We supply workshop equipment to job shops and small machine builders, who mark serial numbers and data on nameplates and finished parts.
We need a bench-top pneumatic dot peen marking machine with its own computer, screen and keyboard.

1. Volume is 300 a year, at a works cost of at most €2,000 each.
2. It marks a field of at least 110 × 80 mm, on anything from a 1 mm plate lying on the table to a part 280 mm high. The table bears parts of 20 kg. The height, once set, must hold while marking.
3. It marks at 50 mm/s, with dots at most 0.3 mm apart. Dots reach at least 0.1 mm deep in mild steel at 5 bar.
4. Shop air is 3 to 5 bar through an 8 mm hose. It uses at most 60 litres a minute. Our stock filter regulator has G1/4 ports.
5. Mains is 230 V through a C14 inlet, 250 W at most.
6. Customers' fixtures use M6 slot nuts in 8 mm T-slots to DIN 650, 200 mm apart.
7. Ready for use, it fits a bench 1,000 × 800 mm and stands no higher than 800 mm. Nothing that one person must lift weighs over 25 kg.
8. Workshops are dusty, with chips about, and reach 35 °C. Screen and keys must be protected when idle or carried. Our stock screen has VESA 75 holes.
9. A foot switch can start a mark, and a rotary chuck can be added later as a third driven axis.
10. One stop button halts the axes and the marking point. Releasing it must not restart anything.
11. The maker is a small sheet-metal and machining shop. Tooling for the whole product may cost €5,000, which rules out moulds, and its tumbler takes pieces up to 300 mm long.

**Design reasoning**

**What the brief comes down to**

The pin must cover 110 × 80 mm and rise by about 280 mm. Three loads matter: a 200 N part on the table, the pin's thrust, and a careless hand on the height adjustment.

**Where the motion goes**

1. *Move the pin, not the work.* A moving table would have to accelerate 20 kg. At 5 m/s² that takes 100 N, more than a small stepper on a belt can pull. A moving pin needs only a light stage, so the table stays fixed and a marking head hangs in front of a column.

2. *Two units.* In one piece the machine would weigh roughly 30 kg, over the lifting limit. I split it into a stand and a suitcase controller. The suitcase's lid carries the screen and covers the keys when shut.

3. *Height by hand.* The height changes once per job. A motor, brake and limit switches would add cost for little use. A handwheel turns a Tr18 × 4 screw, which holds itself.

**Table and column**

4. *Table.* Two 6063 extrusions, each 150 × 450 × 21 mm, are joined by cross bars. One small die serves both halves and forms the T-slots. A 19 mm section would leave these 13.5 mm deep, where DIN 650 asks for at least 15 mm; 21 mm gives 13.5 + 2 = 15.5 mm. The 8 mm skin spans 77 mm between ribs. With 200 N at mid-span on a 50 mm strip, stress is (200 × 77 / 4) / (50 × 8² / 6) = 7 MPa.

5. *Lift guide.* Two hardened 20 mm shafts, 92 mm apart, carry an aluminium block on long ball bushes. The head and its bracket weigh about 7 kg. Taken as if it all hung at the head's middle, 231 mm ahead of the shafts, that is 69 N × 0.231 m = 16 N m, or 8 N m a bush. Over half a bush's 80 mm length that is a couple of 200 N, against a 1,400 N rating.

6. *Closed front.* A slot in front would let chips in and leave no place for a height rule. Two tongues on the block leave through slots at the back instead, and a bracket brings the load round the column with 5 mm clearance each side.

7. *Winding on a stop.* A 150 N hand on the 42 mm crank gives 6.3 N m. At 30 % efficiency the screw then pushes 2π × 6.3 / 0.004 × 0.3 ≈ 3 kN. A 51101 thrust bearing on each side of the top plate takes it. Aluminium tubes back the lower stop collars, at 1,500 N / 145 mm² = 10 MPa. The upper collars bear on the top plate. That hand would also tip a loose stand, with 150 × 0.68 = 102 N m against 21 × 9.81 × 0.15 = 31 N m, so the table is bolted to the bench through its rear holes.

8. *Height lock.* A wing knob clamps the column's left wall between a sleeve and a steel anvil on the block. The clamp force never enters the bracket, so locking does not shift the head.

**A stage light enough for small motors**

9. *Belts, not screws.* Ground screws would cost more. A 20-tooth pulley on 2 mm pitch moves 40 mm a turn: 75 rpm at 50 mm/s, and 40 / 3,200 = 0.0125 mm a sixteenth-step. Budgeting 2 kg at 5 m/s² plus 8 N of friction gives 18 N. The drive is rated at 26 N and peaks at 0.4 N m / 6.4 mm ≈ 60 N.

10. *Rails.* Y hangs on two 12 mm profile rails and X rides on one. Rail lengths of 125 and 165 mm, less the 34.7 mm runner, give 90.3 and 130.3 mm of travel. Steel pins in rubber sleeves end each stroke.

11. *Stage frame.* This has ribs, rail pads, a motor pad and a rear wall. Milling it from solid wastes most of a billet, and a die-casting tool breaks the budget. Sand-cast A356 needs only a pattern, with 2° draft and stock on the milled faces. Saddle, beam and carriage are milled from 6061.

12. *Alignment.* Pairs of 4 mm dowels set the joints square. Where one piece's pair must meet another's, the second dowel stands in a slot, so scatter in their distance does no harm.

**The hammering pin**

13. *Self-oscillating piston.* A valve switching every dot would limit the rate and wear fast. Here the valve only turns the air on. A 10 mm piston gives 0.4 N/mm² × 78.5 mm² = 31 N at 4 bar and 39 N at 5. After 0.8 mm its top uncovers three 2.4 mm exhaust holes, with twelve times the area of the 1.2 mm inlet jet. Spring and rebound throw it back. A second air line for the return would need another tube and valve port.

14. *Return spring.* Wire of 0.9 mm gives 2.64 N/mm: 6.6 N at rest and 19.8 N at full stroke. Even 3 bar, at 23.6 N, overcomes the 8.7 N at 0.8 mm, where the exhaust opens; momentum does the rest.

15. *Wear.* The piston is hardened 100Cr6 and the body's bore is hardened. The carbide pin runs in a hardened bush.

**The suitcase**

16. *Case and lid.* The case is folded 1.2 mm steel and the lid 1.5 mm aluminium. A light lid, a steel deck and the motor supply at the front keep the open case from tipping backwards. Loose, keyboard and mouse would have to be packed separately for carrying, so two elastic straps hold them on the deck, the mouse behind the keys. The shut screen lies 31.9 mm above the deck and the keyboard's strap reaches 28 mm, which leaves 3.9 mm. In use this strap lies flat under the keyboard, whose keys still clear the screen's frame by 1.8 mm.

17. *Power and stop.* The 24 V side needs 3 × 1.2 + 0.23 = 3.8 A, from a 6.5 A supply through a 5 A fuse. The stop button sits on the case's front wall: on the deck the shut lid would cover it, while the foot switch could still start a mark. It drops a self-holding relay that feeds drivers and valve. Only a separate reset button closes it again.

18. *Cooling.* A 60 mm fan draws through a washable filter at the rear.

**Leads and hoses**

One 16-pole lead joins case and head. In the head, the X motor's lead rolls in a U between a fixed and a moving clip. A 4 mm air tube loops to the stylus. The cover carries its socket and valve; it comes off once one plug is pulled and that tube is drawn out.

**Making**

- Table: extruded, sawn, milled, anodised.
- Column, head cover, case, lid, deck: laser cut, folded, powder coated; all but the deck also welded. Edges a hand meets are broken on the mill where a piece is too big for the tumbler.
- Foot, top plate, lifting block: milled, with bearing seats bored in one set-up.
- Bracket plates: sawn flat bar, drilled and reamed.
- Piston, stylus body and nose: turned; piston and body hardened and ground.
- Bought: rails, bushes, screw and nut, motors, belts, valve, electronics, hinges, latches, regulator, straps, fasteners.

**Assembly and service**

1. Join the table halves.
2. Build shafts, stops, block, screw and top plate on the foot. Add shell, back strip, rule and handwheel, then bolt the column to the table.
3. Build the stage on its frame: rails, Y motor and belt, saddle, beam, carriage, stylus. Tension each belt by sliding its motor.
4. Bolt the rear plate to the tongues behind the column. Bolt the side plates and then the stage to the back plate, fit the cover, hang this head on the rear plate and add the lock.
5. Fill the case with its loaded chassis, then fit stop button, deck, monitor and regulator, and strap down keyboard and mouse.
6. Test earth and leaks, home the axes, mark a plate.

For service, the nose unscrews to free spring and piston.

**Check against the brief**

1. Cost: not costed. Hand lift, open-loop steppers, belts and folded sheet serve it. The processes suit 300 a year. Parts and labour must be priced against €2,000 before release.
2. Field: met, 130 × 90 mm. Height: met; the pin stops 2.5 mm above a 1 mm plate and rises to 325 mm above the table. The 20 kg part: met, 7 MPa against a yield of about 170 MPa. Holding: met at rest, as the thread's slope of 4 / (π × 16) = 0.08 is under its friction of 0.1 to 0.2; under the pin's blows not shown, so the lock's grip must be worked out and tested.
3. Speed: met, with 18 N needed at 75 rpm and 26 N rated. Dot spacing and depth: to be tested. I estimate at least 190 strikes a second, so 50 / 190 = 0.26 mm, and 0.1 to 0.23 mm deep.
4. Air connections: met, an 8 mm push-in fitting in the regulator's G1/4 port. Consumption: to be tested, estimated at 25 to 50 l/min.
5. Power: met through a C14 inlet, 92 W at 24 V plus 29 W at 12 V, or about 150 W at 80 % supply efficiency, against 250 W.
6. T-slots: met for the M6 nuts, the 200 mm spacing and the depth, 15.5 mm. The T, drawn 14.5 mm wide and 8 mm high, lies on DIN 650's limits of 14.5 to 16 and 7 to 8 mm; the die must aim between them, to allow for scatter.
7. Space: met, about 860 × 685 mm with the lid open, and 705 mm high. Lifting weight: to be weighed; I estimate 17 to 21 kg for the stand and 11 kg for the case.
8. Screen and keys: covered when idle, under the shut lid, and when carried, with keyboard and mouse strapped to the deck beneath it; against dust not met until foam strips close the 1.2 mm slits at the lid's front and rear. VESA mounting: met, holes 75 mm apart. Chips and dust, and running at 35 °C: to be tested; the fan's intake is filtered, but its outlet slots and the head's underside are open. The slots need a chip guard, and the case's heat balance must be worked out.
9. Foot switch and third axis: met, with sockets and a driver fitted.
10. Stop: met with the lid open or shut, from the case's front wall; the relay stays off until the reset button is pressed.
11. Tooling: one extrusion die, one casting pattern and some drill jigs, not costed; quotes must show that they stay within €5,000. No moulds.

Trade-offs, of which I accept only the second and third:

- There is no slip clutch, so winding the pin hard on to the work can overload the guides, from an estimated 300 N, where a hand can reach 3 kN. The handwheel needs a hub that slips before 300 N.
- The return spring surges at the strike rate's harmonics and is a wearing part.
- The axes are open loop and would not notice a lost step until the next homing.
- The head is open below, where a slide pushes with up to 60 N. It needs a clear skirt that keeps fingers from slides and pin; still to be settled are its reach past tall parts and its clearance to the air tube, which swings out ahead of the cover.
- The lid has no stay and must be lowered by hand. It can drop on fingers, so a friction stay must hold it at any angle, sized from the weighed lid.

**Open points**

The model that follows has none of these yet:

- Holding up release: skirt, lid stay, slipping hub, foam strips, chip guard and a T-slot drawn between its limits.

design.py (build123d, millimetres) builds the pieces and their assembly, and ends with product, the parts list, where each made piece names the folder of its shop programs. Its other words: bodies: what moves as one, the first standing still; joins: how the copies of a body hold; joints: a tree, each at 0 in the pose drawn; stops: copies that meet at the end of a range; couples: gears, screws, belts and cables; springs: their two ends; cables: drawn only; order: each copy with the way it comes from, and how far; show: about six seconds of the product at work; carries: the load of its use; yearly: how many are made in a year; spec: the ratings, loads, sizes and flows of such a product; drives: what moves each axis; tools: tool points with their payload. Part 1 of 5:

FILE: design.py
"""Bench pneumatic dot peen marker: T-slot table, hand lift, X-Y marking head and suitcase controller."""

import math

from build123d import *


DOWEL_D, DOWEL_L, DOWEL_DEEP = 4, 16, 9  # ISO 2338 m6 in reamed H7 holes, half in each piece
DOWEL_SLOT_W, DOWEL_SLIDE = DOWEL_D + 0.03, 1  # in table, rear plate, back plate and saddle a pair's second dowel stands in a slot that points at the first
# On table, rule, column, head cover, case, deck and lid the cut edges that a hand meets are broken 0.3 before the coat; they are drawn sharp

# Table: two extruded halves
TABLE_HALF, TABLE_L, TABLE_H, TABLE_FRONT = 150, 450, 21, -325
TABLE_SKIN, TABLE_LEG = 8, 8
SLOT_X, SLOT_MOUTH, SLOT_W, SLOT_H, SLOT_FLOOR, SLOT_RIB = 100, 8, 14.5, 8, 5.5, 30.5
BENCH_HOLES, BENCH_D = [(137, 102), (124, 112)], 8
BAR_L, BAR_W, BAR_T, BAR_YS = 190, 25, 4, (-280, -60)  # cross bars let into the ribs
NOTCH_L, NOTCH_W, NOTCH_H, NOTCH_R = 193, 33, 4.5, 3.5
BAR_HOLES = [(TABLE_LEG / 2, 6), (SLOT_X - (SLOT_RIB + SLOT_W) / 4, 0)]  # in the right half; the left half has them turned half round

# Column
COLUMN_W, COLUMN_D, COLUMN_TOP, COLUMN_T, COLUMN_RETURN = 150, 90, 604, 1.2, 23
BACK_STRIP_W, CAP_HOLE = 72, 27  # the strip leaves two slots for the lifting block
RULE_W, RULE_L, RULE_T, RULE_Z = 59, 567, 0.8, 23
RULE_ZERO, RULE_SPAN, TICK_PITCH, TICK_SHORT, TICK_LONG, TICK_W, TICK_DEEP = 4, 550, 2, 19, 29, 0.5, 0.3
SCREW_Y = COLUMN_D / 2
END_W, FOOT_D, TOP_PLATE_D, END_T = 146, 86, 63, 25  # foot and top plate
END_REAR = COLUMN_D - COLUMN_T - SCREW_Y  # they bear on the shell's rear flanges
GUIDE_D, GUIDE_L, GUIDE_X, GUIDE_SOCKET = 20, 550, 46, 10  # guide shafts
GUIDE_SEAT = GUIDE_D + 0.02  # a slip fit on h6 shafting
GUIDE_LEAD, GUIDE_TIP = 1, GUIDE_D - 1.2  # the 30 degree taper that leads the ball bushes on
FOOT_TOP = TABLE_H + END_T
GUIDE_Z = FOOT_TOP - GUIDE_SOCKET
TOP_PLATE_Z = GUIDE_Z + GUIDE_L - GUIDE_SOCKET
FOOT_BOLTS = [(x, y) for x in (-42, 42) for y in (-30, 30)]
FOOT_DOWELS = [(20, y) for y in (-30, 30)]  # both in the right half, they set the column square to the slots
SHELL_SCREW_X, STRIP_SCREW_X, SHELL_HOLE = 62, 22, 5.5  # the wide holes let the shell be set to the lock's anvil
# The screw runs in two bronze bushes and floats in the lower one. A 51101 on each side of the top plate takes the head's weight, and the 3 kN of winding down on a stop.
# The wheel nut, at 8 N m, clamps hub and sleeve on the shoulder between journal and wheel seat, so that none of its force reaches a bearing.
LEAD_D, LEAD_PITCH, LEAD_ROOT, LEAD_NECK = 18, 4, 13.5, 3  # ISO 2904 Tr18 x 4
JOURNAL_D, JOURNAL_PLAY, WHEEL_BORE, WHEEL_THREAD = 12, 0.03, 10, 8  # f7
RADIAL_D, RADIAL_L, RADIAL_DEEP, END_FLOAT = 16, 12, 12.2, 2  # sintered bushes in H7 seats
THRUST_D, THRUST_H, THRUST_SINK, END_PLAY = 26, 9, 2.5, 0.1  # 51101
THRUST_COLLAR_D, THRUST_COLLAR_H = 22, 5  # backs the lower bearing's shaft washer
THRUST_COLLAR_Z = TOP_PLATE_Z + THRUST_SINK - THRUST_H - END_PLAY - THRUST_COLLAR_H
SLEEVE_Z, SLEEVE_L, SLEEVE_D, SLEEVE_BORE, SLEEVE_FLANGE_D, SLEEVE_FLANGE_H = TOP_PLATE_Z + END_T, 21, 16, WHEEL_BORE + 0.1, 25, 6
WHEEL_Z, WHEEL_D, WHEEL_H, WHEEL_RIM, WHEEL_HUB_D, WHEEL_HUB_H = SLEEVE_Z + SLEEVE_L, 103, 36, 24, 39, 22
GRIP_R, GRIP_ANGLE, GRIP_D, GRIP_L = 42, 245, 21, 47
KEY_W, KEY_L, KEY_Z, KEY_DEEP = 3, 14, WHEEL_Z + 11, 1.8  # DIN 6885 key

# Lift: block, nut and the bracket round the column
LIFT_Z, LIFT_DOWN, LIFT_UP = 270, 70, 252  # at its lowest the pin marks a 1 mm plate that lies on the table
BLOCK_D, BLOCK_H, TONGUE_X, TONGUE_W, TONGUE_R, TONGUE_SCREW_Z = 48, 57.6, 44, 12, 11, 18
BUSH_D, BUSH_L, BUSH_SPAN, CIRCLIP_T = 32, 80, 61, 1.5  # LM20LUU
NUT_D, NUT_L, NUT_FLANGE_D, NUT_FLANGE_T, NUT_PCD = 28, 30, 48, 10, 38
COLLAR_D, COLLAR_H = 32, 14  # DIN 705 A20
COLLAR_ZS = (LIFT_Z - LIFT_DOWN - BUSH_L / 2 - COLLAR_H, LIFT_Z + LIFT_UP + BUSH_L / 2)
STOP_TUBE_D, STOP_TUBE_WALL, STOP_TUBE_L = 25, 2, COLLAR_ZS[0] - FOOT_TOP  # under the lower collars, for the 3 kN that a hand can wind
BRACKET_W, BRACKET_H, BRACKET_REAR, SIDE_T, PLATE_T = 180, 100, 102, 10, 8
SIDE_X = (BRACKET_W - SIDE_T) / 2
BRACKET_SCREWS = [(x, z) for x in (-SIDE_X, SIDE_X) for z in (-35, 0, 35)]
TONGUE_DOWELS, BRACKET_DOWELS = [(-TONGUE_X, 0), (TONGUE_X, 0)], [(-SIDE_X, 17.5), (SIDE_X, 17.5)]  # they hold the head level
LOCK_Y, LOCK_Z, LOCK_SPAN, LOCK_HUB, LOCK_H = SCREW_Y, 309, 76, 105, 29
# The knob's stud passes a slot in the column's left wall and screws into an anvil on the block. Its sleeve clamps the wall on the anvil, and passes the bracket without touching it.
LOCK_STUD, LOCK_SLOT, LOCK_SLEEVE_D, LOCK_SLEEVE_BORE, LOCK_SLEEVE_L = 40, 9, 15, 8.5, LOCK_HUB - COLUMN_W / 2
ANVIL_W, ANVIL_H, ANVIL_Z, ANVIL_GAP = 54, 50, 268, 0.3
ANVIL_SCREWS = [(-19.5, 8), (19.5, 8)]
BLOCK_W = COLUMN_W - 2 * (COLUMN_T + ANVIL_GAP + PLATE_T)

# Head cover and back plate
HEAD_W, HEAD_D, HEAD_H, HEAD_REAR, HEAD_Z, HEAD_CHAMFER, SHEET = 252, 180, 140, -96, 193, 22, 1.2
HEAD_TOP = HEAD_Z + HEAD_H
COVER_PLAY = 0.5  # a side, for the bends and the coat; the top's seam stops 40 short of the rear edge, so that the walls spring in under their screws
BACK_W, BACK_H, BACK_Y, BEAD_ROOM = HEAD_W - 2 * (SHEET + COVER_PLAY), HEAD_H - SHEET, HEAD_REAR - PLATE_T, 4
COVER_SCREW_ZS = (HEAD_Z + 16, HEAD_TOP - 14)
HEAD_SOCKET_AT, GROMMET_AT, GROMMET_HOLE = (-71, -135), (30, -240), 16
PORT_XS, PORT_Y, PORT_HOLE, PORT_L = (55, 80), -240, 14.2, 22
SOCKET_D, SOCKET_PITCH, SOCKET_DEEP = 28, 31, 20

# X-Y stage
RAIL_W, RAIL_H, RAIL_PITCH, GUIDE_H, RUNNER_W, RUNNER_L = 12, 8, 25, 13, 27, 34.7  # MGN12C
RUNNER_HOLES = [(a, b) for a in (-7.5, 7.5) for b in (-10, 10)]
X_RAIL_L, Y_RAIL_L = 165, 125
BUFFER_D, BUFFER_H, STOP_PIN_L = 8, 12, 18  # a rubber sleeve on a steel pin: it gives under 1 at the stall pull, and the runner's balls stay on the rail
STOP_HOLE_D, BUFFER_BORE = DOWEL_D - 0.02, 3.5  # the stop pins are pressed into holes reamed under size, and the sleeves are stretched over them
LEDGE, RUNNER_SINK, RUNNER_ROOM = 1.5, 1, 1  # the X rail, the left Y rail and its runner are screwed down against milled reference edges
X_STROKE, Y_STROKE = X_RAIL_L - RUNNER_L, Y_RAIL_L - RUNNER_L
MOTOR_S, MOTOR_L, MOTOR_PILOT, MOTOR_SHAFT, MOTOR_SLIDE = 42.3, 48, 22, 24, 3  # NEMA 17; it slides to tension its belt
HEAD_SLOT, SADDLE_SINK, FRAME_SINK = 6.5, 3.5, 4  # the motor screws' heads lie sunk
MOTOR_HOLES = [(a, b) for a in (-15.5, 15.5) for b in (-15.5, 15.5)]
BELT_PITCH, BELT_W, BELT_BACK, BELT_LAND, BELT_TOOTH, PULLEY_TEETH = 2, 6, 0.38, 0.25, 0.7, 20  # GT2
PITCH_R = PULLEY_TEETH * BELT_PITCH / (2 * math.pi)
BELT_R = PITCH_R + BELT_BACK
PULLEY_MID, IDLER_W, SPACER_L, SPACER_D, SPACER_BORE, CLAMP_PITCH = 11.5, 9, 8.5, 8, 5.2, 12
STYLUS_X, STYLUS_Y, STYLUS_Z = -35, -173, 164
HOLDER_W, HOLDER_D, HOLDER_H, LEDGE_H, CLAMP_GAP = 30, 36, 13, 6, 0.5
CLAMP_SCREW_X, CLAMP_SCREW_Z = 7.5, 5
BEAM_Y = STYLUS_Y + HOLDER_D / 2 + GUIDE_H
BEAM_Z, BEAM_L, BEAM_T, BEAM_LOW, BEAM_NECK_L, BEAM_NECK_T = 176, 186, 14, 32, 152, 10
BEAM_SCREWS = [(x, 8.25) for x in (-62.5, -12.5, 12.5, 62.5)]
BEAM_DOWELS = [(-37.5, 9), (37.5, 9)]  # they set X square to Y
REBATE_X, REBATE_T = -79, 6  # the beam's left end is thinned, so that a straight driver reaches the X motor's screws
X_RAIL_Z, X_BELT_Z, X_PULLEY_X = 198, 222, 99
X_BELT_Y = BELT_R - GUIDE_H  # from the beam's face: the belt's back lies on the carriage
CARRIAGE_TOP = X_BELT_Z + 9
SADDLE_Z, SADDLE_X0, SADDLE_X1, SADDLE_Y0, SADDLE_Y1 = 235, -121, 106, -35, 15
SADDLE_TOP = SADDLE_Z + PLATE_T
Y_RUNNER_Y, POST_Y, POST_L, POST_H = -10, -16, 20, 19.5
POST_X = BELT_R + PLATE_T / 2
SENSOR_PITCH, X_SENSOR_AT, Y_SENSOR_X = 19, (87, -21.5), 110.5
FLAG_T, FLAG_W, FLAG_H, FLAG_REACH, Y_FLAG_AT = 1, 8, 18, 24, (88, 5)
Y_RAIL_X, Y_RAIL_Y, Y_RAIL_Z = 58, -179, SADDLE_TOP - RUNNER_SINK + GUIDE_H
Y_MOTOR_Y, Y_IDLER_Y, Y_BELT_Z = -248, -120, 253.5
FRAME_Z, FRAME_WEB, FRAME_W, FRAME_L, FRAME_NOSE_W, FRAME_NOSE_L = 264, 8, 148, 152, 60, 169
FRAME_PAD, FRAME_WALL_W, FRAME_WALL_T, FRAME_WALL_H, FRAME_RIB_X, FRAME_RIB_T, FRAME_RIB_L = 12, 104, 10, 44, 20, 6, 100
RAIL_PAD_W, RAIL_STOCK, MOTOR_PAD, CAST_STOCK, CAST_DRAFT, CAST_R = 20, LEDGE + 2, 44, 2.5, 2, 2.5
FRAME_BOLTS = [(x, z) for x in (-38, 38) for z in (18, 36)]
FRAME_DOWELS = [(-38, 4), (38, 4)]
VALVE_W, VALVE_D, VALVE_H, VALVE_Y, VALVE_ROW = 43, 26, 19, -180, 8
VALVE_HOLES = [(-16.5, VALVE_ROW), (10.5, VALVE_ROW)]
HANGER_L, HANGER_W, HANGER_H, HANGER_T = 50, 38, 30, 1.5  # the valve hangs in the cover, and lifts off with it and its two short tubes
VALVE_X, VALVE_Z = sum(PORT_XS) / 2, HEAD_TOP - SHEET - HANGER_H - VALVE_H

# The head's harness. The leads of X motor and X switch each roll in a U between a clip on the frame and a clip that rides with the saddle.
CLIP_D, LOOM_D, CLIP_T, CLIP_REACH = 3, 4, 1.2, 9.5  # P-clips for the switches' leads, and for motor lead, valve leads and air tube
CLIP_AT, SADDLE_CLIP_AT = (X_PULLEY_X, -31), (100.5, -21.5)  # under and on the saddle
SWITCH_CLIP_AT, MOTOR_CLIP_AT, BACK_CLIP_Z = (71.5, -141.5), (-30.5, -190), 290  # on the frame and the back plate
ARM_T, ARM_CLIP_AT = 2, (38, -20)  # from the X motor's axis: an arm on its rear cap carries the moving clip
LOOP_FIXED, LOOP_MOVING = 36, 22  # the straight legs of the X motor lead's U, from each clip: it keeps a radius of 16 over the whole of Y
TOP_CLIP_AT, TUBE_CLIP_AT, STUD_L = (-15, -128), (69, 204), 8  # on studs under the cover's top and behind its front
JUNCTION_AT, JUNCTION_L, JUNCTION_S, JUNCTION_PITCH = (22, 320), 44, 12, 22

# Stylus: depths run down from the body's shoulder
# Air fills the chamber through a jet and drives the piston down until its top uncovers an exhaust twelve times as wide; spring and rebound
# throw it back. With the work 1 to 3 under the pin and 3 to 5 bar it strikes 190 to 360 times a second, 0.1 to 0.23 deep in mild steel, on 25 to 50 litres a minute.
SPIGOT_D, SPIGOT_L, SPIGOT_PLAY = 9, 18, 0.03  # the plated spigot slips by hand into the carriage's reamed seat
STYLUS_D, STYLUS_L, STYLUS_FLATS, FLAT_L, NECK_D, NECK_END = 27, 23, 25, 12, 21, 26
NOSE_THREAD, NOSE_PITCH, NOSE_THREAD_L, NOSE_RELIEF_D, RELIEF_W, THREAD_END = 16, 1, 8.5, 14.4, 2, 33.8  # M16 x 1
PILOT_D, PILOT_PLAY, PILOT_START, PILOT_END = 14, 0.02, 35.1, 37.8  # ground with the bore, it centres the nose within 0.015; the piston and pin allow 0.04
BORE_D, GALLERY_D, GALLERY_DEPTH, INLET_DEPTH, INLET_L, INLET_CORE_L, JET_D = 10, 4, 4, 6.5, 5.5, 7.5, 1.2
PISTON_L, PISTON_END, PISTON_EDGE, PISTON_PLAY = 15, 33, 0.3, 0.03
RING_ID, RING_CORD, RING_SQUEEZE = 7, 2, 0.2  # an undercut keeps the ring, which seats and cushions the piston
SEAT_DEPTH, RING_BORE = PISTON_END - PISTON_L + RING_SQUEEZE - RING_CORD, RING_ID + 2 * RING_CORD
EXHAUST_LAP, EXHAUST_W, EXHAUST_BORE, EXHAUST_D, EXHAUST_ANGLES = 0.8, 2.5, 13, 2.4, (45, 90, 135)  # the exhaust opens before the pin meets the nearest work
EXHAUST_DEPTH = PISTON_END - PISTON_L + PISTON_EDGE + EXHAUST_LAP
HEX_AF, HEX_START, HEX_END, CONE_D, TIP_D, NOSE_END = 22, 29, 41, 13.5, 8, 58
PIN_STROKE, SPRING_BORE, SPRING_SEAT, VENT_D, VENT_DEPTH = 5, 8.5, 48, 1.5, 39.5
PIN_BUSH_D, PIN_BUSH_L = 6, 8  # a hardened DIN 179 bush guides the pin
PIN_D, PIN_L, PIN_TIP, PIN_PRESS, PIN_PLAY = 3.2, 45, 69.5, 0.015, 0.05
# The spring gives 6.6 N at rest and 20 N at the stroke's end. Its shear swings by 290 MPa in marking and 400 at full stroke, and 120 more with the blow; peened valve-spring wire bears about 600.
SPRING_D, SPRING_WIRE, SPRING_COILS, SPRING_FREE = 8.2, 0.9, 6.5, 17.5
SPRING_FITTED = SPRING_SEAT - PISTON_END
ELBOW_H, ELBOW_REACH = 17, 18.5

# Controller case: x and y from the middle of its floor
CASE_AT, CASE_W, CASE_D, CASE_H, CASE_Z, RIM, RELIEF = (403, -131), 432, 380, 108, 12, 14, 0.8
CASE_TOP = CASE_Z + CASE_H
FOOT_IN, CORNER_W, CORNER_LEG = 14, 23, 26  # an angle in each corner carries the foot into the wall
FEET = [(x * (CASE_W / 2 - FOOT_IN), y * (CASE_D / 2 - FOOT_IN)) for x in (-1, 1) for y in (-1, 1)]
STIFFENER_L, STIFFENER_W, STIFFENER_T = 400, 11, 3  # under both rear rims, for the hinges' pull when the lid is pushed on its stops
HANDLE_PITCH, HANDLE_Z, HANDLE_SEAT = 120, 56, 17
LATCH_X, LATCH_Z, LATCH_PIVOT, BAIL_AT, BAIL_L, BAIL_HANG = 137.5, 111.4, 5, (-3.5, -7), 21, 9  # shut, the bail is drawn 0.1 tight, past centre
HINGE_X, HINGE_L, HINGE_Y, HINGE_Z = 141, 65, CASE_D / 2 + 4, 122
LEAF_T, HINGE_PIN = 2, 3  # the stops bear close behind the pins, so the open lid pries hard on its leaves and their rivets
KNUCKLE_D = HINGE_PIN + 2 * LEAF_T
# The lid is aluminium and the deck steel, and the motor supply lies in front: so the open case stands against a lid that falls on its stops.
LID_H, LID_T, LID_OPEN, LID_Z = 50, 1.5, 125, CASE_TOP + SHEET
RIVET_D, RIVET_HOLE, COATED_HOLE, HOOK_T, HOOK_H = 3.2, 3.3, 3.5, 1, 25  # blind rivets hold the steel fittings to the lid, whose holes allow for its coat
RIVET_PITCH = 13
LEAF_RIVETS, HOOK_RIVETS = [(k * RIVET_PITCH, 14) for k in range(-2, 3)], (10.5, 20.5)
STOP_X, STOP_W, STOP_OUT, STOP_H, BRACKET_T = 202.5, 25, 24, 75, 2
STOP_TOP = HINGE_Z + (HINGE_Y - CASE_D / 2 - (CASE_D / 2 + STOP_OUT - HINGE_Y) * math.cos(math.radians(180 - LID_OPEN))) / math.sin(math.radians(180 - LID_OPEN))
DECK_W, DECK_D, DECK_Z, DECK_SCREW_X, DECK_SCREW_Y = 402, 350, 106, 207.5, 5
DECK_GROMMET_AT, DECK_EARTH_AT, DECK_NOTCH = (2, 158), (146, 152), 6  # the moulded leads are laid in through the notch, and the slit grommet closed round them
ESTOP_AT, ESTOP_D, ESTOP_DEEP, RESET_AT, RESET_D, RESET_DEEP = (182, 77), 16, 34, (25, 8), 12, 23  # stop: x and z on the front wall, in reach with the lid shut; reset: on the deck, just behind the keys
MAT_W, MAT_D, MAT_T, MAT_Y = 394, 205, 2, -70
PANEL_Z, PEDAL_Y, ROTARY_Y, CASE_SOCKET_Y, INLET_Y = 70, -142, -100, -4, 104
PEDAL_D, ROTARY_D, ROTARY_PITCH, INLET_CUT, INLET_PITCH = 12, 16, 28, (27.5, 32), 40  # GX12, GX16, IEC C14
SWITCH_X, SWITCH_CUT, EARTH_AT = 140, (19.2, 12.9), (170, 168)
FAN_X, FAN_Z, FAN_S, FAN_T, FAN_PITCH, FILTER_SEAT, LOUVRE_Y = -110, 62, 60, 15, 50, 3, -110  # the fan draws through a filter at the rear, and blows out toward the work
CHASSIS_W, CHASSIS_D, CHASSIS_T, CHASSIS_Z = 380, 310, 1.5, CASE_Z + 8
CHASSIS_TOP = CHASSIS_Z + CHASSIS_T
CHASSIS_HOLES = [(x, y) for x in (-182, -25, 182) for y in (-147, 147)]
SUPPLY_W, SUPPLY_H, SUPPLY_END = 97, 30, 130
SUPPLIES = {24: (159, -94, 117), 12: (129, 8, 105)}  # volts: length, y, pitch of the holes
SUPPLY_ROWS, SUPPLY_SCREW_IN = 77, 2
DRIVER_AT, DRIVER_PITCH = [(-115, y) for y in (122, 60, -2)], 79
STRIP_AT, STRIP_PITCH = (140, 112), 10
FUSES_AT, FUSES_PITCH, FUSE_WAY, FUSES_H = (-18, 0), 50, 12, 14
# Wire posts carry the leads in bundles: x, y and the way through. The mains cores have two of their own.
TALL_POSTS = {"drivers": (-45, 115, "x"), "motors": (-45, 62, "x"), "sockets": (100, 65, "x"), "front": (175, -55, "y")}
LOW_POSTS = {"computer": (-52, 0, "y"), "lid": (-25, 88, "y"), "feed": (114, 90, "y"), "mains": (152, 62, "y"), "motor mains": (152, -70, "y")}
TALL_POST, LOW_POST, WINDOW_W, WINDOW_H = 50, 33, 22, 16  # from the chassis to the window's middle
COMPUTER_AT, COMPUTER_HOLES = (-105, -85), [(x, y) for x in (-69, 69) for y in (-47, 47)]
BOARD_AT, BOARD_W, BOARD_D, BOARD_T, STANDOFF_H = (45, 112), 110, 76, 1.6, 10
BOARD_HOLES = [(x * (BOARD_W / 2 - 4), y * (BOARD_D / 2 - 4)) for x in (-1, 1) for y in (-1, 1)]
BOARD_Z = CHASSIS_Z + STANDOFF_H
HEADER_H, USB_Y, USB_Z = 10, 0, BOARD_Z + BOARD_T + 4
# the board's upright, keyed headers, one for each lead: x, y of the middle, poles, pitch
HEADERS = {"supply": (38, 31, 3, 3.96), **{f"power {k}": (2 + 11 * k, 31, 2, 3.96) for k in range(3)}, **{f"steps {k}": (15 * k - 40, 31, 4, 2.5) for k in range(3)},
           "pedal": (-38, -31, 2, 2.5), "head": (-18, -31, 6, 2.5), "reset": (24, -31, 2, 2.5), "stop": (33, -31, 2, 2.5)}
KEYBOARD_AT, KEYBOARD_W, KEYBOARD_D, KEYBOARD_FRONT, KEYBOARD_REAR = (-31, -85), 275, 128, 14, 21
MOUSE_AT = (170, 100)
# Elastic straps hold keyboard and mouse on the deck when the case is carried, and are drawn so; in use the keyboard stands on its own strap, which lies flat.
STRAP_W, STRAP_T, STRAP_SEAT = 15, 1.5, 22  # the mat is cut out round the ends
# along each strap's underside: y, and height over the deck
KEYBOARD_STRAP = [(-165, 0), (-151, 0), (-151, 20.5), (-19, 26.5), (-19, 0), (-5, 0)]
MOUSE_STRAP = [(34, 0), (48, 0), (48, 21.5), (80, 33.5), (130, 33.5), (152, 21.5), (152, 0), (166, 0)]

# In the lid: y runs from hinge to latches, z from the top panel to the rim
MONITOR_W, MONITOR_H, MONITOR_T, MONITOR_Y, SCREEN_W, SCREEN_H, SCREEN_Y = 295, 253, 34.8, 47.5, 245, 197, 6
VESA = [(x, y) for x in (-37.5, 37.5) for y in (-37.5, 37.5)]  # VESA 75
REGULATOR_OUT, REGULATOR_Y, REGULATOR_Z, BONNET_D, REGULATOR_PORT = 38, 156, 25, 28, -35
ANGLE_W, ANGLE_H, ANGLE_HOLES = 36, 42, [(-9, -30), (9, -30)]

# Threads
PITCH = {3: 0.5, 4: 0.7, 5: 0.8, 6: 1, 8: 1.25}
CORE = {3: 2.5, 4: 3.3, 5: 4.2, 6: 5, 8: 6.8}
CLEAR = {3: 3.4, 4: 4.5, 5: 5.5, 6: 6.6, 8: 9}
CLINCH = {3: (4.2, 6.3, 1.5), 4: (5.4, 7.9, 2)}  # shank, body, height
LOCK_WASHERS = {3: (6.2, 0.8), 4: (7.6, 0.9)}  # DIN 127 B: outside, thickness
TAG_T, TAG_L, TAG_AXIS, LARGE_WASHER_T = 0.75, 11, 1.7, 1.6
G18, G14 = 9.73, 13.16  # pipe threads G1/8 and G1/4

UP, DOWN, RIGHT, LEFT, BACK, FRONT = (0, 0, 1), (0, 0, -1), (1, 0, 0), (-1, 0, 0), (0, 1, 0), (0, -1, 0)
ON = (Align.CENTER, Align.CENTER, Align.MIN)


# ---------------------------------------------------------------- features

def on(at, up, x=None):
    """A place at a point, with its z along up."""
    return Location(Plane(at, x_dir=x or (BACK if up[0] else RIGHT), z_dir=up))


def level(points, z):
    return [(x, y, z) for x, y in points]


def around(centre, points):
    return [(centre[0] + x, centre[1] + y) for x, y in points]


def ring_of(d, count, start=45):
    return [(d / 2 * math.cos(math.radians(start + 360 * k / count)), d / 2 * math.sin(math.radians(start + 360 * k / count))) for k in range(count)]


def square_of(pitch):
    return [(a * pitch / 2, b * pitch / 2) for a in (-1, 1) for b in (-1, 1)]


def rail_holes(length):
    count = (length - 10) // RAIL_PITCH + 1
    return [(k - (count - 1) / 2) * RAIL_PITCH for k in range(count)]


def rail_ends(length):
    return [side * (length + BUFFER_D) / 2 for side in (-1, 1)]


def slab(x0, x1, y0, y1, z0, z1, mode=Mode.ADD):
    with Locations((x0, y0, z0)):
        Box(x1 - x0, y1 - y0, z1 - z0, align=Align.MIN, mode=mode)


def boss(points, way, d, length, mode=Mode.ADD):
    with Locations(*[on(p, way) for p in points]):
        Cylinder(d / 2, length, align=ON, mode=mode)


def drill(points, way, d, depth):
    boss(points, way, d, depth, Mode.SUBTRACT)


def sink(points, way, d, depth):
    """A 90 degree cone that opens a hole of diameter d."""
    with Locations(*[on(p, way) for p in points]):
        Cone(d / 2 + depth, d / 2, depth, align=ON, mode=Mode.SUBTRACT)


def seat(points, way, d, depth, lead=0.5):
    """A fitting bore with its lead-in."""
    drill(points, way, d, depth)
    sink(points, way, d, lead)


def tap(points, way, m, depth):
    """A blind thread, drilled three pitches deeper."""
    drill(points, way, m, depth)
    drill(points, way, CORE[m], depth + 3 * PITCH[m])


def dowel_hole(points, way, depth=DOWEL_L / 2, d=DOWEL_D):
    """A blind reamed hole, drilled one deeper."""
    drill(points, way, d, depth)
    drill(points, way, DOWEL_D - 0.2, depth + 1)


def counterbore(points, way, m, depth, head_d, head_depth):
    drill(points, way, CLEAR[m], depth)
    drill(points, way, head_d, head_depth)


def countersink(points, way, m, depth):
    """For an ISO 10642 head."""
    drill(points, way, CLEAR[m], depth)
    sink(points, way, CLEAR[m], (2.24 * m - CLEAR[m]) / 2)


def outline(points, radii=()):
    """A polygon; radii maps a corner's number to its radius."""
    with BuildSketch() as shape:
        with BuildLine():
            Polyline(*points, close=True)
        make_face()
        for k in radii:
            fillet(shape.vertices().sort_by_distance((*points[k], 0))[0], radii[k])
    face = shape.face()
    return Sketch([face if face.normal_at().Z > 0 else -face])


def turned(profile, mode=Mode.ADD):
    """Revolves (diameter, z) points about z."""
    revolve(Plane.XZ * outline([(d / 2, z) for d, z in profile]), Axis.Z, mode=mode)


def bent(points, t):
    """Section of a sheet of thickness t, bent to an inside radius of t. The metal lies left of the line through points."""
    line = [Vector(*p) for p in points]
    ways = [(b - a).normalized() for a, b in zip(line, line[1:])]
    lefts = [Vector(-w.Y, w.X) for w in ways]
    mitres = [lefts[0], *((a + b) / (1 + a.dot(b)) for a, b in zip(lefts, lefts[1:])), lefts[-1]]
    other = [p + m * t for p, m in zip(line, mitres)]
    radii = {}
    for k, (a, b) in enumerate(zip(ways, ways[1:]), 1):
        radii[k], radii[2 * len(line) - 1 - k] = (2 * t, t) if a.cross(b).Z > 0 else (t, 2 * t)
    return outline([(p.X, p.Y) for p in line + other[::-1]], radii)


def slots(points, z, d, slide, depth, angle=0):
    """Slotted holes that rise from z."""
    with BuildSketch(Plane.XY.offset(z)) as holes:
        with Locations(*points):
            SlotCenterToCenter(slide, d, rotation=angle)
    extrude(holes.sketch, amount=depth, mode=Mode.SUBTRACT)


def hole_and_slot(points, depth, angle=0):
    """For two dowels on a line at this angle to x: the reamed hole places the piece, the slot only keeps it from turning."""
    drill(level(points[:1], 0), UP, DOWEL_D, depth)
    slots(points[1:], 0, DOWEL_SLOT_W, DOWEL_SLIDE, depth, angle)


def hexagon(across, z, height, mode=Mode.ADD, turn=0):
    with BuildSketch(Plane.XY.offset(z)) as flats:
        RegularPolygon(across / 2, 6, major_radius=False, rotation=turn)
    extrude(flats.sketch, amount=height, mode=mode)


def pad(w, d, r, z, height, at=(0, 0), mode=Mode.ADD, taper=0):
    with BuildSketch(Plane.XY.offset(z)) as shape:
        with Locations(at):
            RectangleRounded(w, d, r)
    extrude(shape.sketch, amount=height, mode=mode, taper=taper)


# ---------------------------------------------------------------- table and column

TABLE_DOWELS = around((0, SCREW_Y), FOOT_DOWELS)


def table_points(side):
    """The extrusion; x runs from the seam toward that side."""
    under, lip = TABLE_H - TABLE_SKIN, SLOT_FLOOR + SLOT_H
    rib0, rib1, mouth, wide = SLOT_X - SLOT_RIB / 2, SLOT_X + SLOT_RIB / 2, SLOT_MOUTH / 2, SLOT_W / 2
    points = [(0, 0), (TABLE_LEG, 0), (TABLE_LEG, under), (rib0, under), (rib0, 0), (rib1, 0), (rib1, under), (TABLE_HALF - TABLE_LEG, under),
              (TABLE_HALF - TABLE_LEG, 0), (TABLE_HALF, 0), (TABLE_HALF, TABLE_H), (SLOT_X + mouth, TABLE_H), (SLOT_X + mouth, lip), (SLOT_X + wide, lip),
              (SLOT_X + wide, SLOT_FLOOR), (SLOT_X - wide, SLOT_FLOOR), (SLOT_X - wide, lip), (SLOT_X - mouth, lip), (SLOT_X - mouth, TABLE_H), (0, TABLE_H)]
    return [(side * x, z) for x, z in points]


def table_section(side):
    points = table_points(side)
    return outline(points, {k: 0.5 for k in range(len(points))})


def table_half(side):
    with BuildPart() as half:
        extrude(Plane.XZ.offset(-TABLE_FRONT) * table_section(side), amount=TABLE_L, dir=BACK)
        for y in BAR_YS:
            pad(NOTCH_L, NOTCH_W, NOTCH_R, 0, NOTCH_H, (0, y), Mode.SUBTRACT)
            tap([(side * a, y + side * b, NOTCH_H) for a, b in BAR_HOLES], UP, 4, 9.5)
        drill([(x, SCREW_Y + y, 0) for x, y in FOOT_BOLTS if x * side > 0], UP, CLEAR[8], TABLE_H)
        drill([(side * x, y, 0) for x, y in BENCH_HOLES], UP, BENCH_D, TABLE_H)
        if side > 0:
            hole_and_slot(TABLE_DOWELS, TABLE_H, 90)
    return half.part


def make_table_left():
    return table_half(-1)


def make_table_right():
    return table_half(1)


def make_cross_bar():
    with BuildPart() as bar:
        Box(BAR_L, BAR_W, BAR_T, align=ON)
        countersink([(side * x, side * y, 0) for side in (-1, 1) for x, y in BAR_HOLES], UP, 4, BAR_T)
    return bar.part


def end_plate(depth, inner, way):
    """What foot and top plate share; inner is the height of the face toward the lift, way points into it."""
    guides = [(-GUIDE_X, 0), (GUIDE_X, 0)]
    pad(END_W, depth, 3, 0, END_T, (0, END_REAR - depth / 2))
    seat(level(guides, inner), way, GUIDE_SEAT, GUIDE_SOCKET)
    counterbore(level(guides, END_T - inner), (0, 0, -way[2]), 8, END_T, 15, 8.5)
    tap([(side * x, END_REAR, END_T / 2) for side in (-1, 1) for x in (SHELL_SCREW_X, STRIP_SCREW_X)], FRONT, 4, 10)


def make_column_foot():
    with BuildPart() as foot:
        end_plate(FOOT_D, END_T, DOWN)
        seat([(0, 0, END_T)], DOWN, RADIAL_D, RADIAL_DEEP)
        drill([(0, 0, END_T)], DOWN, JOURNAL_D + 2, RADIAL_DEEP + END_FLOAT)
        tap(level(FOOT_BOLTS, 0), UP, 8, 15)
        dowel_hole(level(FOOT_DOWELS, 0), UP)
    return foot.part


def make_top_plate():
    with BuildPart() as plate:
        end_plate(TOP_PLATE_D, 0, UP)
        seat([(0, 0, END_T)], DOWN, THRUST_D + 0.5, THRUST_H)  # both clear, so that the bush alone centres the screw
        seat([(0, 0, 0)], UP, THRUST_D + 0.5, THRUST_SINK)
        seat([(0, 0, THRUST_SINK)], UP, RADIAL_D, RADIAL_DEEP)
        drill([(0, 0, 0)], UP, JOURNAL_D + 2, END_T)
    return plate.part


def make_guide_shaft():
    with BuildPart() as shaft:
        turned([(0, 0), (GUIDE_TIP, 0), (GUIDE_D, GUIDE_LEAD), (GUIDE_D, GUIDE_L - GUIDE_LEAD), (GUIDE_TIP, GUIDE_L), (0, GUIDE_L)])
        tap([(0, 0, 0)], UP, 8, 17)
        tap([(0, 0, GUIDE_L)], DOWN, 8, 17)
    return shaft.part


def make_stop_tube():
    with BuildPart() as tube:
        Cylinder(STOP_TUBE_D / 2, STOP_TUBE_L, align=ON)
        Hole(STOP_TUBE_D / 2 - STOP_TUBE_WALL)
    return tube.part


SHELL_H = COLUMN_TOP - COLUMN_T - TABLE_H
SHELL_SCREW_ZS = (END_T / 2, TOP_PLATE_Z + END_T / 2 - TABLE_H)


def make_column_shell():
    w, lip = COLUMN_W / 2, COLUMN_W / 2 - COLUMN_RETURN
    with BuildPart() as shell:
        extrude(bent([(-lip, COLUMN_D), (-w, COLUMN_D), (-w, 0), (w, 0), (w, COLUMN_D), (lip, COLUMN_D)], COLUMN_T), amount=SHELL_H)
        drill([(side * SHELL_SCREW_X, COLUMN_D, z) for side in (-1, 1) for z in SHELL_SCREW_ZS], FRONT, SHELL_HOLE, COLUMN_T)
        with BuildSketch(Plane.YZ.offset(-w)):  # for the lock's stud
            with Locations((LOCK_Y, LOCK_Z + (LIFT_UP - LIFT_DOWN) / 2 - TABLE_H)):
                SlotCenterToCenter(LIFT_UP + LIFT_DOWN + 4, LOCK_SLOT, rotation=90)
        extrude(amount=COLUMN_T, mode=Mode.SUBTRACT)
    return shell.part


def make_column_cap():
    with BuildPart() as cap:
        pad(COLUMN_W, COLUMN_D, 2 * COLUMN_T, 0, COLUMN_T)
        Hole(CAP_HOLE / 2)
    return cap.part


def make_back_strip():
    with BuildPart() as strip:
        pad(BACK_STRIP_W, SHELL_H, 1, 0, COLUMN_T, (0, SHELL_H / 2))
        drill([(side * STRIP_SCREW_X, z, 0) for side in (-1, 1) for z in SHELL_SCREW_ZS], UP, SHELL_HOLE, COLUMN_T)
    return strip.part


TICKS = [(RULE_ZERO + mm, TICK_SHORT if mm % 10 else TICK_LONG) for mm in range(0, RULE_SPAN + 1, TICK_PITCH)]


def rule_blank():
    with BuildPart() as blank:
        pad(RULE_W, RULE_L, 3, 0, RULE_T, (0, RULE_L / 2))
    return blank.part


def make_rule():
    with BuildPart() as rule:
        add(rule_blank())
        for length in (TICK_SHORT, TICK_LONG):
            with Locations(*[(0, y, RULE_T) for y, long in TICKS if long == length]):
                Box(length, TICK_W, 2 * TICK_DEEP, mode=Mode.SUBTRACT)
    return rule.part


def make_thrust_sleeve():
    with BuildPart() as sleeve:
        turned([(SLEEVE_BORE + 0.4, 0), (SLEEVE_FLANGE_D, 0), (SLEEVE_FLANGE_D, SLEEVE_FLANGE_H - 1), (SLEEVE_FLANGE_D - 2, SLEEVE_FLANGE_H), (SLEEVE_D, SLEEVE_FLANGE_H),
                (SLEEVE_D, SLEEVE_L - 0.3), (SLEEVE_D - 0.6, SLEEVE_L), (SLEEVE_BORE, SLEEVE_L), (SLEEVE_BORE, 0.2)])
    return sleeve.part


def make_thrust_collar():
    with BuildPart() as collar:
        Cylinder(THRUST_COLLAR_D / 2, THRUST_COLLAR_H, align=ON)
        chamfer(collar.edges().sort_by(Axis.Z)[-1], 0.5)
        Hole((JOURNAL_D + 0.1) / 2)
    return collar.part


# ---------------------------------------------------------------- lift

TONGUE_SCREWS = [(x, z) for x in (-TONGUE_X, TONGUE_X) for z in (-TONGUE_SCREW_Z, TONGUE_SCREW_Z)]
SIDE_L = BRACKET_REAR - HEAD_REAR
BLOCK_Z = LIFT_Z - BLOCK_H / 2


def make_lifting_block():
    w, d, end = BLOCK_W / 2, BLOCK_D / 2, BRACKET_REAR - SCREW_Y
    right = [(w, -d), (w, d), (TONGUE_X + TONGUE_W / 2, d), (TONGUE_X + TONGUE_W / 2, end), (TONGUE_X - TONGUE_W / 2, end), (TONGUE_X - TONGUE_W / 2, d)]
    radii = {0: 1, 1: 1, 2: TONGUE_R, 5: TONGUE_R, 6: TONGUE_R, 9: TONGUE_R, 10: 1, 11: 1}
    with BuildPart() as block:
        extrude(outline(right + [(-x, y) for x, y in right[::-1]], radii), amount=BLOCK_H)
        seat([(-GUIDE_X, 0, BLOCK_H), (GUIDE_X, 0, BLOCK_H)], DOWN, BUSH_D, BLOCK_H)
        seat([(0, 0, 0)], UP, NUT_D, BLOCK_H)
        tap(level(ring_of(NUT_PCD, 4), 0), UP, 5, 12)
        tap([(x, end, BLOCK_H / 2 + z) for x, z in TONGUE_SCREWS], FRONT, 6, 14)
        drill([(x, end, BLOCK_H / 2 + z) for x, z in TONGUE_DOWELS], FRONT, DOWEL_D, DOWEL_DEEP)
        tap([(-w, y, ANVIL_Z + z - BLOCK_Z) for y, z in ANVIL_SCREWS], RIGHT, 4, 9.5)
    return block.part


def make_lock_anvil():
    """y runs up; z = 0 lies on the block's end."""
    with BuildPart() as anvil:
        slab(-ANVIL_W / 2, ANVIL_W / 2, 0, ANVIL_H, 0, PLATE_T)
        countersink(level(ANVIL_SCREWS, PLATE_T), DOWN, 4, PLATE_T)
        drill([(0, LOCK_Z - ANVIL_Z, 0)], UP, 8, PLATE_T)
    return anvil.part


def make_lock_sleeve():
    with BuildPart() as sleeve:
        Cylinder(LOCK_SLEEVE_D / 2, LOCK_SLEEVE_L, align=ON)
        chamfer(sleeve.edges().sort_by(Axis.Z)[-1], 0.5)
        Hole(LOCK_SLEEVE_BORE / 2)
    return sleeve.part


def make_rear_plate():
    with BuildPart() as plate:
        Box(BRACKET_W, BRACKET_H, PLATE_T, align=ON)
        drill(level(BRACKET_SCREWS, 0), UP, CLEAR[5], PLATE_T)
        drill(level(TONGUE_SCREWS, 0), UP, CLEAR[6], PLATE_T)
        drill(level(BRACKET_DOWELS, 0), UP, DOWEL_D, PLATE_T)
        hole_and_slot(TONGUE_DOWELS, PLATE_T)
    return plate.part


def side_plate():
    """x runs from the head to the rear plate."""
    slab(0, SIDE_L, -BRACKET_H / 2, BRACKET_H / 2, 0, SIDE_T)
    for x, way in ((0, RIGHT), (SIDE_L, LEFT)):
        tap([(x, z, SIDE_T / 2) for side, z in BRACKET_SCREWS if side > 0], way, 5, 14)
        drill([(x, z, SIDE_T / 2) for side, z in BRACKET_DOWELS if side > 0], way, DOWEL_D, DOWEL_DEEP)


def make_side_plate():
    with BuildPart() as plate:
        side_plate()
    return plate.part


def make_lock_plate():
    with BuildPart() as plate:
        side_plate()
        drill([(LOCK_Y - HEAD_REAR, LOCK_Z - LIFT_Z, 0)], UP, LOCK_SLEEVE_D + 1.5, SIDE_T)  # clear of the lock's sleeve
    return plate.part


# ---------------------------------------------------------------- head

Y_SENSOR_Z = SADDLE_TOP + FLAG_T / 2
BACK_CLIP_SCREW = (Y_SENSOR_X - CLIP_REACH, BACK_CLIP_Z)
BACK_FRAME_DOWELS = around((0, FRAME_Z - HEAD_Z), FRAME_DOWELS)
JUNCTION_SCREWS = around(JUNCTION_AT, [(-JUNCTION_PITCH / 2, 0), (JUNCTION_PITCH / 2, 0)])


def make_back_plate():
    """y runs up from the cover's lower edge; z = PLATE_T faces the stage."""
    with BuildPart() as plate:
        slab(-BACK_W / 2, BACK_W / 2, 0, BACK_H, 0, PLATE_T)
        chamfer(plate.edges().filter_by(Axis.Z).group_by(Axis.Y)[-1], BEAD_ROOM)  # clear of the cover's weld
        countersink([(x, LIFT_Z + z - HEAD_Z, PLATE_T) for x, z in BRACKET_SCREWS], DOWN, 5, PLATE_T)
        drill([(x, FRAME_Z + z - HEAD_Z, 0) for x, z in FRAME_BOLTS], UP, CLEAR[6], PLATE_T)
        hole_and_slot(BACK_FRAME_DOWELS, PLATE_T)
        drill([(x, LIFT_Z + z - HEAD_Z, 0) for x, z in BRACKET_DOWELS], UP, DOWEL_D, PLATE_T)
        drill(level(around((0, -HEAD_Z), JUNCTION_SCREWS), 0), UP, 3, PLATE_T)
        drill(level(around((0, -HEAD_Z), [BACK_CLIP_SCREW]), 0), UP, 4, PLATE_T)
        drill([(Y_SENSOR_X, Y_SENSOR_Z + side * SENSOR_PITCH / 2 - HEAD_Z, 0) for side in (-1, 1)], UP, 3, PLATE_T)
        for side in (-1, 1):
            tap([(side * BACK_W / 2, z - HEAD_Z, PLATE_T / 2) for z in COVER_SCREW_ZS], (-side, 0, 0), 4, 9)
    return plate.part


COVER_PLAN = [(-HEAD_W / 2, 0), (-HEAD_W / 2, HEAD_CHAMFER - HEAD_D), (HEAD_CHAMFER - HEAD_W / 2, -HEAD_D), (HEAD_W / 2 - HEAD_CHAMFER, -HEAD_D), (HEAD_W / 2, HEAD_CHAMFER - HEAD_D), (HEAD_W / 2, 0)]


def make_head_cover():
    with BuildPart() as cover:
        extrude(bent(COVER_PLAN, SHEET), amount=BACK_H)
        drill([(-HEAD_W / 2, -PLATE_T / 2, z - HEAD_Z) for z in COVER_SCREW_ZS], RIGHT, CLEAR[4], HEAD_W)
    return cover.part


def make_cover_top():
    from_rear = lambda points: [(x, y - HEAD_REAR, 0) for x, y in points]
    with BuildPart() as top:
        extrude(outline(COVER_PLAN, {k: 2 * SHEET for k in (1, 2, 3, 4)}), amount=SHEET)
        drill(from_rear([HEAD_SOCKET_AT]), UP, SOCKET_D + 0.5, SHEET)
        drill(from_rear(around(HEAD_SOCKET_AT, square_of(SOCKET_PITCH))), UP, CLEAR[3], SHEET)
        drill(from_rear([GROMMET_AT]), UP, GROMMET_HOLE, SHEET)
        drill(from_rear([(x, PORT_Y) for x in PORT_XS]), UP, PORT_HOLE, SHEET)
    return top.part


def make_valve_hanger():
    """A channel along x; the valve lies under z = 0."""
    w = HANGER_W / 2
    with BuildPart() as hanger:
        extrude(Plane.YZ * bent([(-w, HANGER_H), (-w, 0), (w, 0), (w, HANGER_H)], HANGER_T), amount=HANGER_L / 2, both=True)
        drill([(x, 0, 0) for x, y in VALVE_HOLES], UP, CLINCH[3][0], HANGER_T)
    return hanger.part


FRAME_MOTOR_Y, FRAME_RAIL_Z = Y_MOTOR_Y - BACK_Y, Y_RAIL_Z - FRAME_Z
IDLER_SEAT = Y_BELT_Z + IDLER_W / 2 + SPACER_L - FRAME_Z

FRAME_CLIP_SCREWS = around((-CLIP_REACH, 0), [SWITCH_CLIP_AT, MOTOR_CLIP_AT])


def stage_casting():
    """The raw casting, parted at z = 0, with stock on its pads and on the rear face y = 0."""
    w, nose, rear = FRAME_W / 2, FRAME_NOSE_W / 2, 10
    plan = [(-w, 2 * rear), (-w, -FRAME_L), (-nose, -FRAME_L), (-nose, -FRAME_NOSE_L), (nose, -FRAME_NOSE_L), (nose, -FRAME_L), (w, -FRAME_L), (w, 2 * rear)]
    lean, high, thick = math.tan(math.radians(CAST_DRAFT)), FRAME_WALL_H - 6, FRAME_RIB_T / 2
    with BuildPart() as rib:
        extrude(Plane.XZ * outline([(-thick - lean * high, 1), (thick + lean * high, 1), (thick, high), (-thick, high)]), amount=FRAME_RIB_L + 1)
        extrude(Plane.YZ * outline([(0, 1), (-FRAME_RIB_L - 0.5, 1), (-FRAME_RIB_L, FRAME_WEB + 4), (-FRAME_WALL_T - 4, high), (0, high)]), amount=FRAME_WALL_W, both=True, mode=Mode.INTERSECT)
    with BuildPart() as casting:
        extrude(outline(plan, {k: 7 for k in range(1, len(plan) - 1)}), amount=FRAME_WEB, taper=CAST_DRAFT)
        rise, length = FRAME_PAD + CAST_STOCK - FRAME_WEB, FRAME_L - 4.5 + rear
        pad(MOTOR_PAD, MOTOR_PAD, 5, FRAME_WEB, rise, (0, FRAME_MOTOR_Y), taper=CAST_DRAFT)
        pad(FRAME_WALL_W, FRAME_WALL_T + rear, 4, FRAME_WEB, FRAME_WALL_H - FRAME_WEB, (0, (rear - FRAME_WALL_T) / 2), taper=CAST_DRAFT)
        for side in (-1, 1):
            pad(RAIL_PAD_W, length, 3, 0, FRAME_RAIL_Z - RAIL_STOCK, (side * Y_RAIL_X, rear - length / 2), taper=CAST_DRAFT)
            add(Pos(side * FRAME_RIB_X, 0) * rib.part)
        fillet([edge for edge in casting.edges() if abs(abs(edge.center().X) - FRAME_RIB_X) < FRAME_RIB_T and abs(edge.center().Y + FRAME_WALL_T) < 1.5 and edge.center().Z > FRAME_PAD], CAST_R)
        for web in casting.faces().filter_by(Axis.Z).sort_by(SortBy.AREA)[-2:]:
            fillet([edge for root in web.inner_wires() for edge in root.edges()], CAST_R)
        extrude(Plane.YZ * outline([(CAST_STOCK + 1, 0), (CAST_STOCK + 1 - lean * 50, 50), (30, 50), (30, -20), (CAST_STOCK + 1 - lean * 20, -20)]), amount=FRAME_L, both=True, mode=Mode.SUBTRACT)
    return casting.part


def make_stage_frame():
    motor = around((0, FRAME_MOTOR_Y), MOTOR_HOLES)
    on_rails = lambda ys: [(side * Y_RAIL_X, Y_RAIL_Y - BACK_Y + y, FRAME_RAIL_Z) for side in (-1, 1) for y in ys]
    switch_clip, motor_clip = level(around((0, -BACK_Y), FRAME_CLIP_SCREWS), FRAME_WEB)
    with BuildPart() as frame:
        add(stage_casting())
        slab(-FRAME_W / 2, FRAME_W / 2, 0, 10, -20, 50, Mode.SUBTRACT)
        slab(-FRAME_W / 2, FRAME_W / 2, -FRAME_NOSE_L, 0, -20, FRAME_RAIL_Z - LEDGE, Mode.SUBTRACT)
        slab(-Y_RAIL_X - RAIL_W / 2, FRAME_W / 2, -FRAME_NOSE_L, 0, -20, FRAME_RAIL_Z, Mode.SUBTRACT)
        pad(MOTOR_PAD + 4, MOTOR_PAD + 4, 2, FRAME_PAD, 5, (0, FRAME_MOTOR_Y), Mode.SUBTRACT)
        tap(on_rails(rail_holes(Y_RAIL_L)), UP, 3, 8)
        dowel_hole(on_rails(rail_ends(Y_RAIL_L)), UP, STOP_PIN_L - BUFFER_H, STOP_HOLE_D)
        tap([switch_clip], DOWN, 4, 8)
        drill([motor_clip], DOWN, 4, FRAME_WEB)
        slots([(0, FRAME_MOTOR_Y)], 0, MOTOR_PILOT + 0.2, MOTOR_SLIDE, FRAME_PAD, 90)
        slots(motor, 0, CLEAR[3], MOTOR_SLIDE, FRAME_PAD, 90)
        slots(motor, 0, HEAD_SLOT, MOTOR_SLIDE, FRAME_SINK, 90)
        drill([(0, Y_IDLER_Y - BACK_Y, 0)], UP, 5, FRAME_WEB)
        drill([(0, Y_IDLER_Y - BACK_Y, 0)], UP, 12, IDLER_SEAT)
        drill([(x, 0, z) for x, z in FRAME_BOLTS], FRONT, 6, FRAME_WALL_T + 1)
        dowel_hole([(x, 0, z) for x, z in FRAME_DOWELS], FRONT)
    return frame.part


RUNNER_SCREWS = [(side * Y_RAIL_X + b, Y_RUNNER_Y + a) for side in (-1, 1) for a, b in RUNNER_HOLES]
POST_SCREWS = [(POST_X, POST_Y + side * CLAMP_PITCH / 2) for side in (-1, 1)]
X_MOTOR_SCREWS = around((-X_PULLEY_X, X_BELT_Y), MOTOR_HOLES)
X_SENSOR_SCREWS = around(X_SENSOR_AT, [(0, -SENSOR_PITCH / 2), (0, SENSOR_PITCH / 2)])
Y_FLAG_SCREWS = around(Y_FLAG_AT, [(0, -CLAMP_PITCH / 2), (0, CLAMP_PITCH / 2)])
CLIP_SCREWS = [(CLIP_AT[0], CLIP_AT[1] + CLIP_REACH), (SADDLE_CLIP_AT[0] - CLIP_REACH, SADDLE_CLIP_AT[1])]
RUNNER_SEATS = [(-Y_RAIL_X - RUNNER_W / 2, RUNNER_ROOM + RUNNER_W / 2 - Y_RAIL_X), (Y_RAIL_X - RUNNER_W / 2 - RUNNER_ROOM, Y_RAIL_X + RUNNER_W / 2 + RUNNER_ROOM)]
RUNNER_HEADS = 3 - RUNNER_SINK


def make_saddle():
    """y = 0 is the cross beam's face."""
    with BuildPart() as saddle:
        pad(SADDLE_X1 - SADDLE_X0, SADDLE_Y1 - SADDLE_Y0, 3, 0, PLATE_T, ((SADDLE_X0 + SADDLE_X1) / 2, (SADDLE_Y0 + SADDLE_Y1) / 2))
        for x0, x1 in RUNNER_SEATS:
            slab(x0, x1, SADDLE_Y0, SADDLE_Y1, PLATE_T - RUNNER_SINK, PLATE_T, Mode.SUBTRACT)
        counterbore(level(RUNNER_SCREWS, 0), UP, 3, PLATE_T, 6, RUNNER_HEADS)
        counterbore(level(POST_SCREWS, 0), UP, 3, PLATE_T, 6, 3)
        hole_and_slot(BEAM_DOWELS, PLATE_T)
        slots([(-X_PULLEY_X, X_BELT_Y)], 0, MOTOR_PILOT + 0.2, MOTOR_SLIDE, PLATE_T)
        slots(X_MOTOR_SCREWS, 0, CLEAR[3], MOTOR_SLIDE, PLATE_T)
        slots(X_MOTOR_SCREWS, 0, HEAD_SLOT, MOTOR_SLIDE, SADDLE_SINK)
        drill(level(X_SENSOR_SCREWS + Y_FLAG_SCREWS, 0), UP, 3, PLATE_T)
        drill(level(BEAM_SCREWS + CLIP_SCREWS, 0), UP, 4, PLATE_T)
        drill([(X_PULLEY_X, X_BELT_Y, 0)], UP, 5, PLATE_T)
    return saddle.part


BEAM_H = SADDLE_Z - BEAM_Z
BEAM_SINK = BEAM_H - 33
BEAM_LEDGE = X_RAIL_Z - RAIL_W / 2 - BEAM_Z


def beam_outline():
    low, neck = BEAM_L / 2, BEAM_NECK_L / 2
    return outline([(-low, 0), (low, 0), (low, BEAM_LOW), (neck, BEAM_LOW), (neck, BEAM_H), (-neck, BEAM_H), (-neck, BEAM_LOW), (-low, BEAM_LOW)], {3: 9, 6: 9})


def make_cross_beam():
    """y runs up from its lower edge; z = BEAM_T carries the rail."""
    low = BEAM_L / 2
    with BuildPart() as beam:
        extrude(beam_outline(), amount=BEAM_T + LEDGE)
        slab(-low, low, BEAM_LEDGE, BEAM_H, BEAM_T, BEAM_T + LEDGE, Mode.SUBTRACT)
        slab(-low, REBATE_X, 0, BEAM_H, 0, BEAM_T - REBATE_T, Mode.SUBTRACT)
        slab(-low, low, BEAM_LOW, BEAM_H, BEAM_NECK_T, BEAM_T, Mode.SUBTRACT)  # room for the belt's return run
        tap([(x, X_RAIL_Z - BEAM_Z, BEAM_T) for x in rail_holes(X_RAIL_L)], DOWN, 3, 8)
        dowel_hole([(x, X_RAIL_Z - BEAM_Z, BEAM_T) for x in rail_ends(X_RAIL_L)], DOWN, STOP_PIN_L - BUFFER_H, STOP_HOLE_D)
        drill([(x, BEAM_H, BEAM_T - y) for x, y in BEAM_DOWELS], FRONT, DOWEL_D, DOWEL_DEEP)
        drill([(x, BEAM_H, BEAM_T - y) for x, y in BEAM_SCREWS], FRONT, CLEAR[4], BEAM_H)
        drill([(x, 0, BEAM_T - y) for x, y in BEAM_SCREWS], BACK, 7.5, BEAM_SINK)
    return beam.part


CLAMP_SEAT = (HOLDER_D - CLAMP_GAP) / 2


def make_carriage():
    """y runs up from the stylus's shoulder; z = 0 lies on the runner."""
    high, w = CARRIAGE_TOP - STYLUS_Z, HOLDER_W / 2
    with BuildPart() as carriage:
        slab(-w, w, 0, high, 0, PLATE_T)
        slab(-w, w, 0, HOLDER_H, 0, CLAMP_SEAT)
        slab(-w, w, HOLDER_H, HOLDER_H + LEDGE_H, 0, HOLDER_D)
        drill([(0, 0, HOLDER_D / 2)], BACK, SPIGOT_D, HOLDER_H + LEDGE_H)
        drill([(side * CLAMP_SCREW_X, CLAMP_SCREW_Z, 0) for side in (-1, 1)], UP, 3, CLAMP_SEAT)
        drill([(side * CLAMP_SCREW_X, CLAMP_SCREW_Z, 0) for side in (-1, 1)], UP, CLEAR[3], 9)
        counterbore([(a, X_RAIL_Z - STYLUS_Z + b, PLATE_T) for a, b in RUNNER_HOLES], DOWN, 3, PLATE_T, 6, 3)
        drill([(0, X_BELT_Z - STYLUS_Z + side * CLAMP_PITCH / 2, 0) for side in (-1, 1)], UP, CLEAR[3], PLATE_T)
    return carriage.part


def make_clamp_cap():
    """Its screws pull it across a gap onto the stylus's spigot."""
    with BuildPart() as cap:
        slab(-HOLDER_W / 2, HOLDER_W / 2, 0, HOLDER_H - 0.3, 0, CLAMP_SEAT)
        drill([(0, 0, -CLAMP_GAP / 2)], BACK, SPIGOT_D, HOLDER_H)
        drill([(side * CLAMP_SCREW_X, CLAMP_SCREW_Z, 0) for side in (-1, 1)], UP, CLEAR[3], CLAMP_SEAT)
    return cap.part


def make_belt_post():
    """y runs up from the saddle; z = 0 lies on the belt's back."""
    with BuildPart() as post:
        slab(-POST_L / 2, POST_L / 2, 0, POST_H, 0, PLATE_T)
        drill([(0, Y_BELT_Z - SADDLE_TOP + side * CLAMP_PITCH / 2, 0) for side in (-1, 1)], UP, CLEAR[3], PLATE_T)
        tap([(side * CLAMP_PITCH / 2, 0, PLATE_T / 2) for side in (-1, 1)], BACK, 3, 8.5)
    return post.part


def make_idler_spacer():
    with BuildPart() as spacer:
        turned([(SPACER_BORE, 0), (SPACER_D, 0), (SPACER_D, SPACER_L - 0.3), (SPACER_D - 0.6, SPACER_L), (SPACER_BORE, SPACER_L)])
    return spacer.part
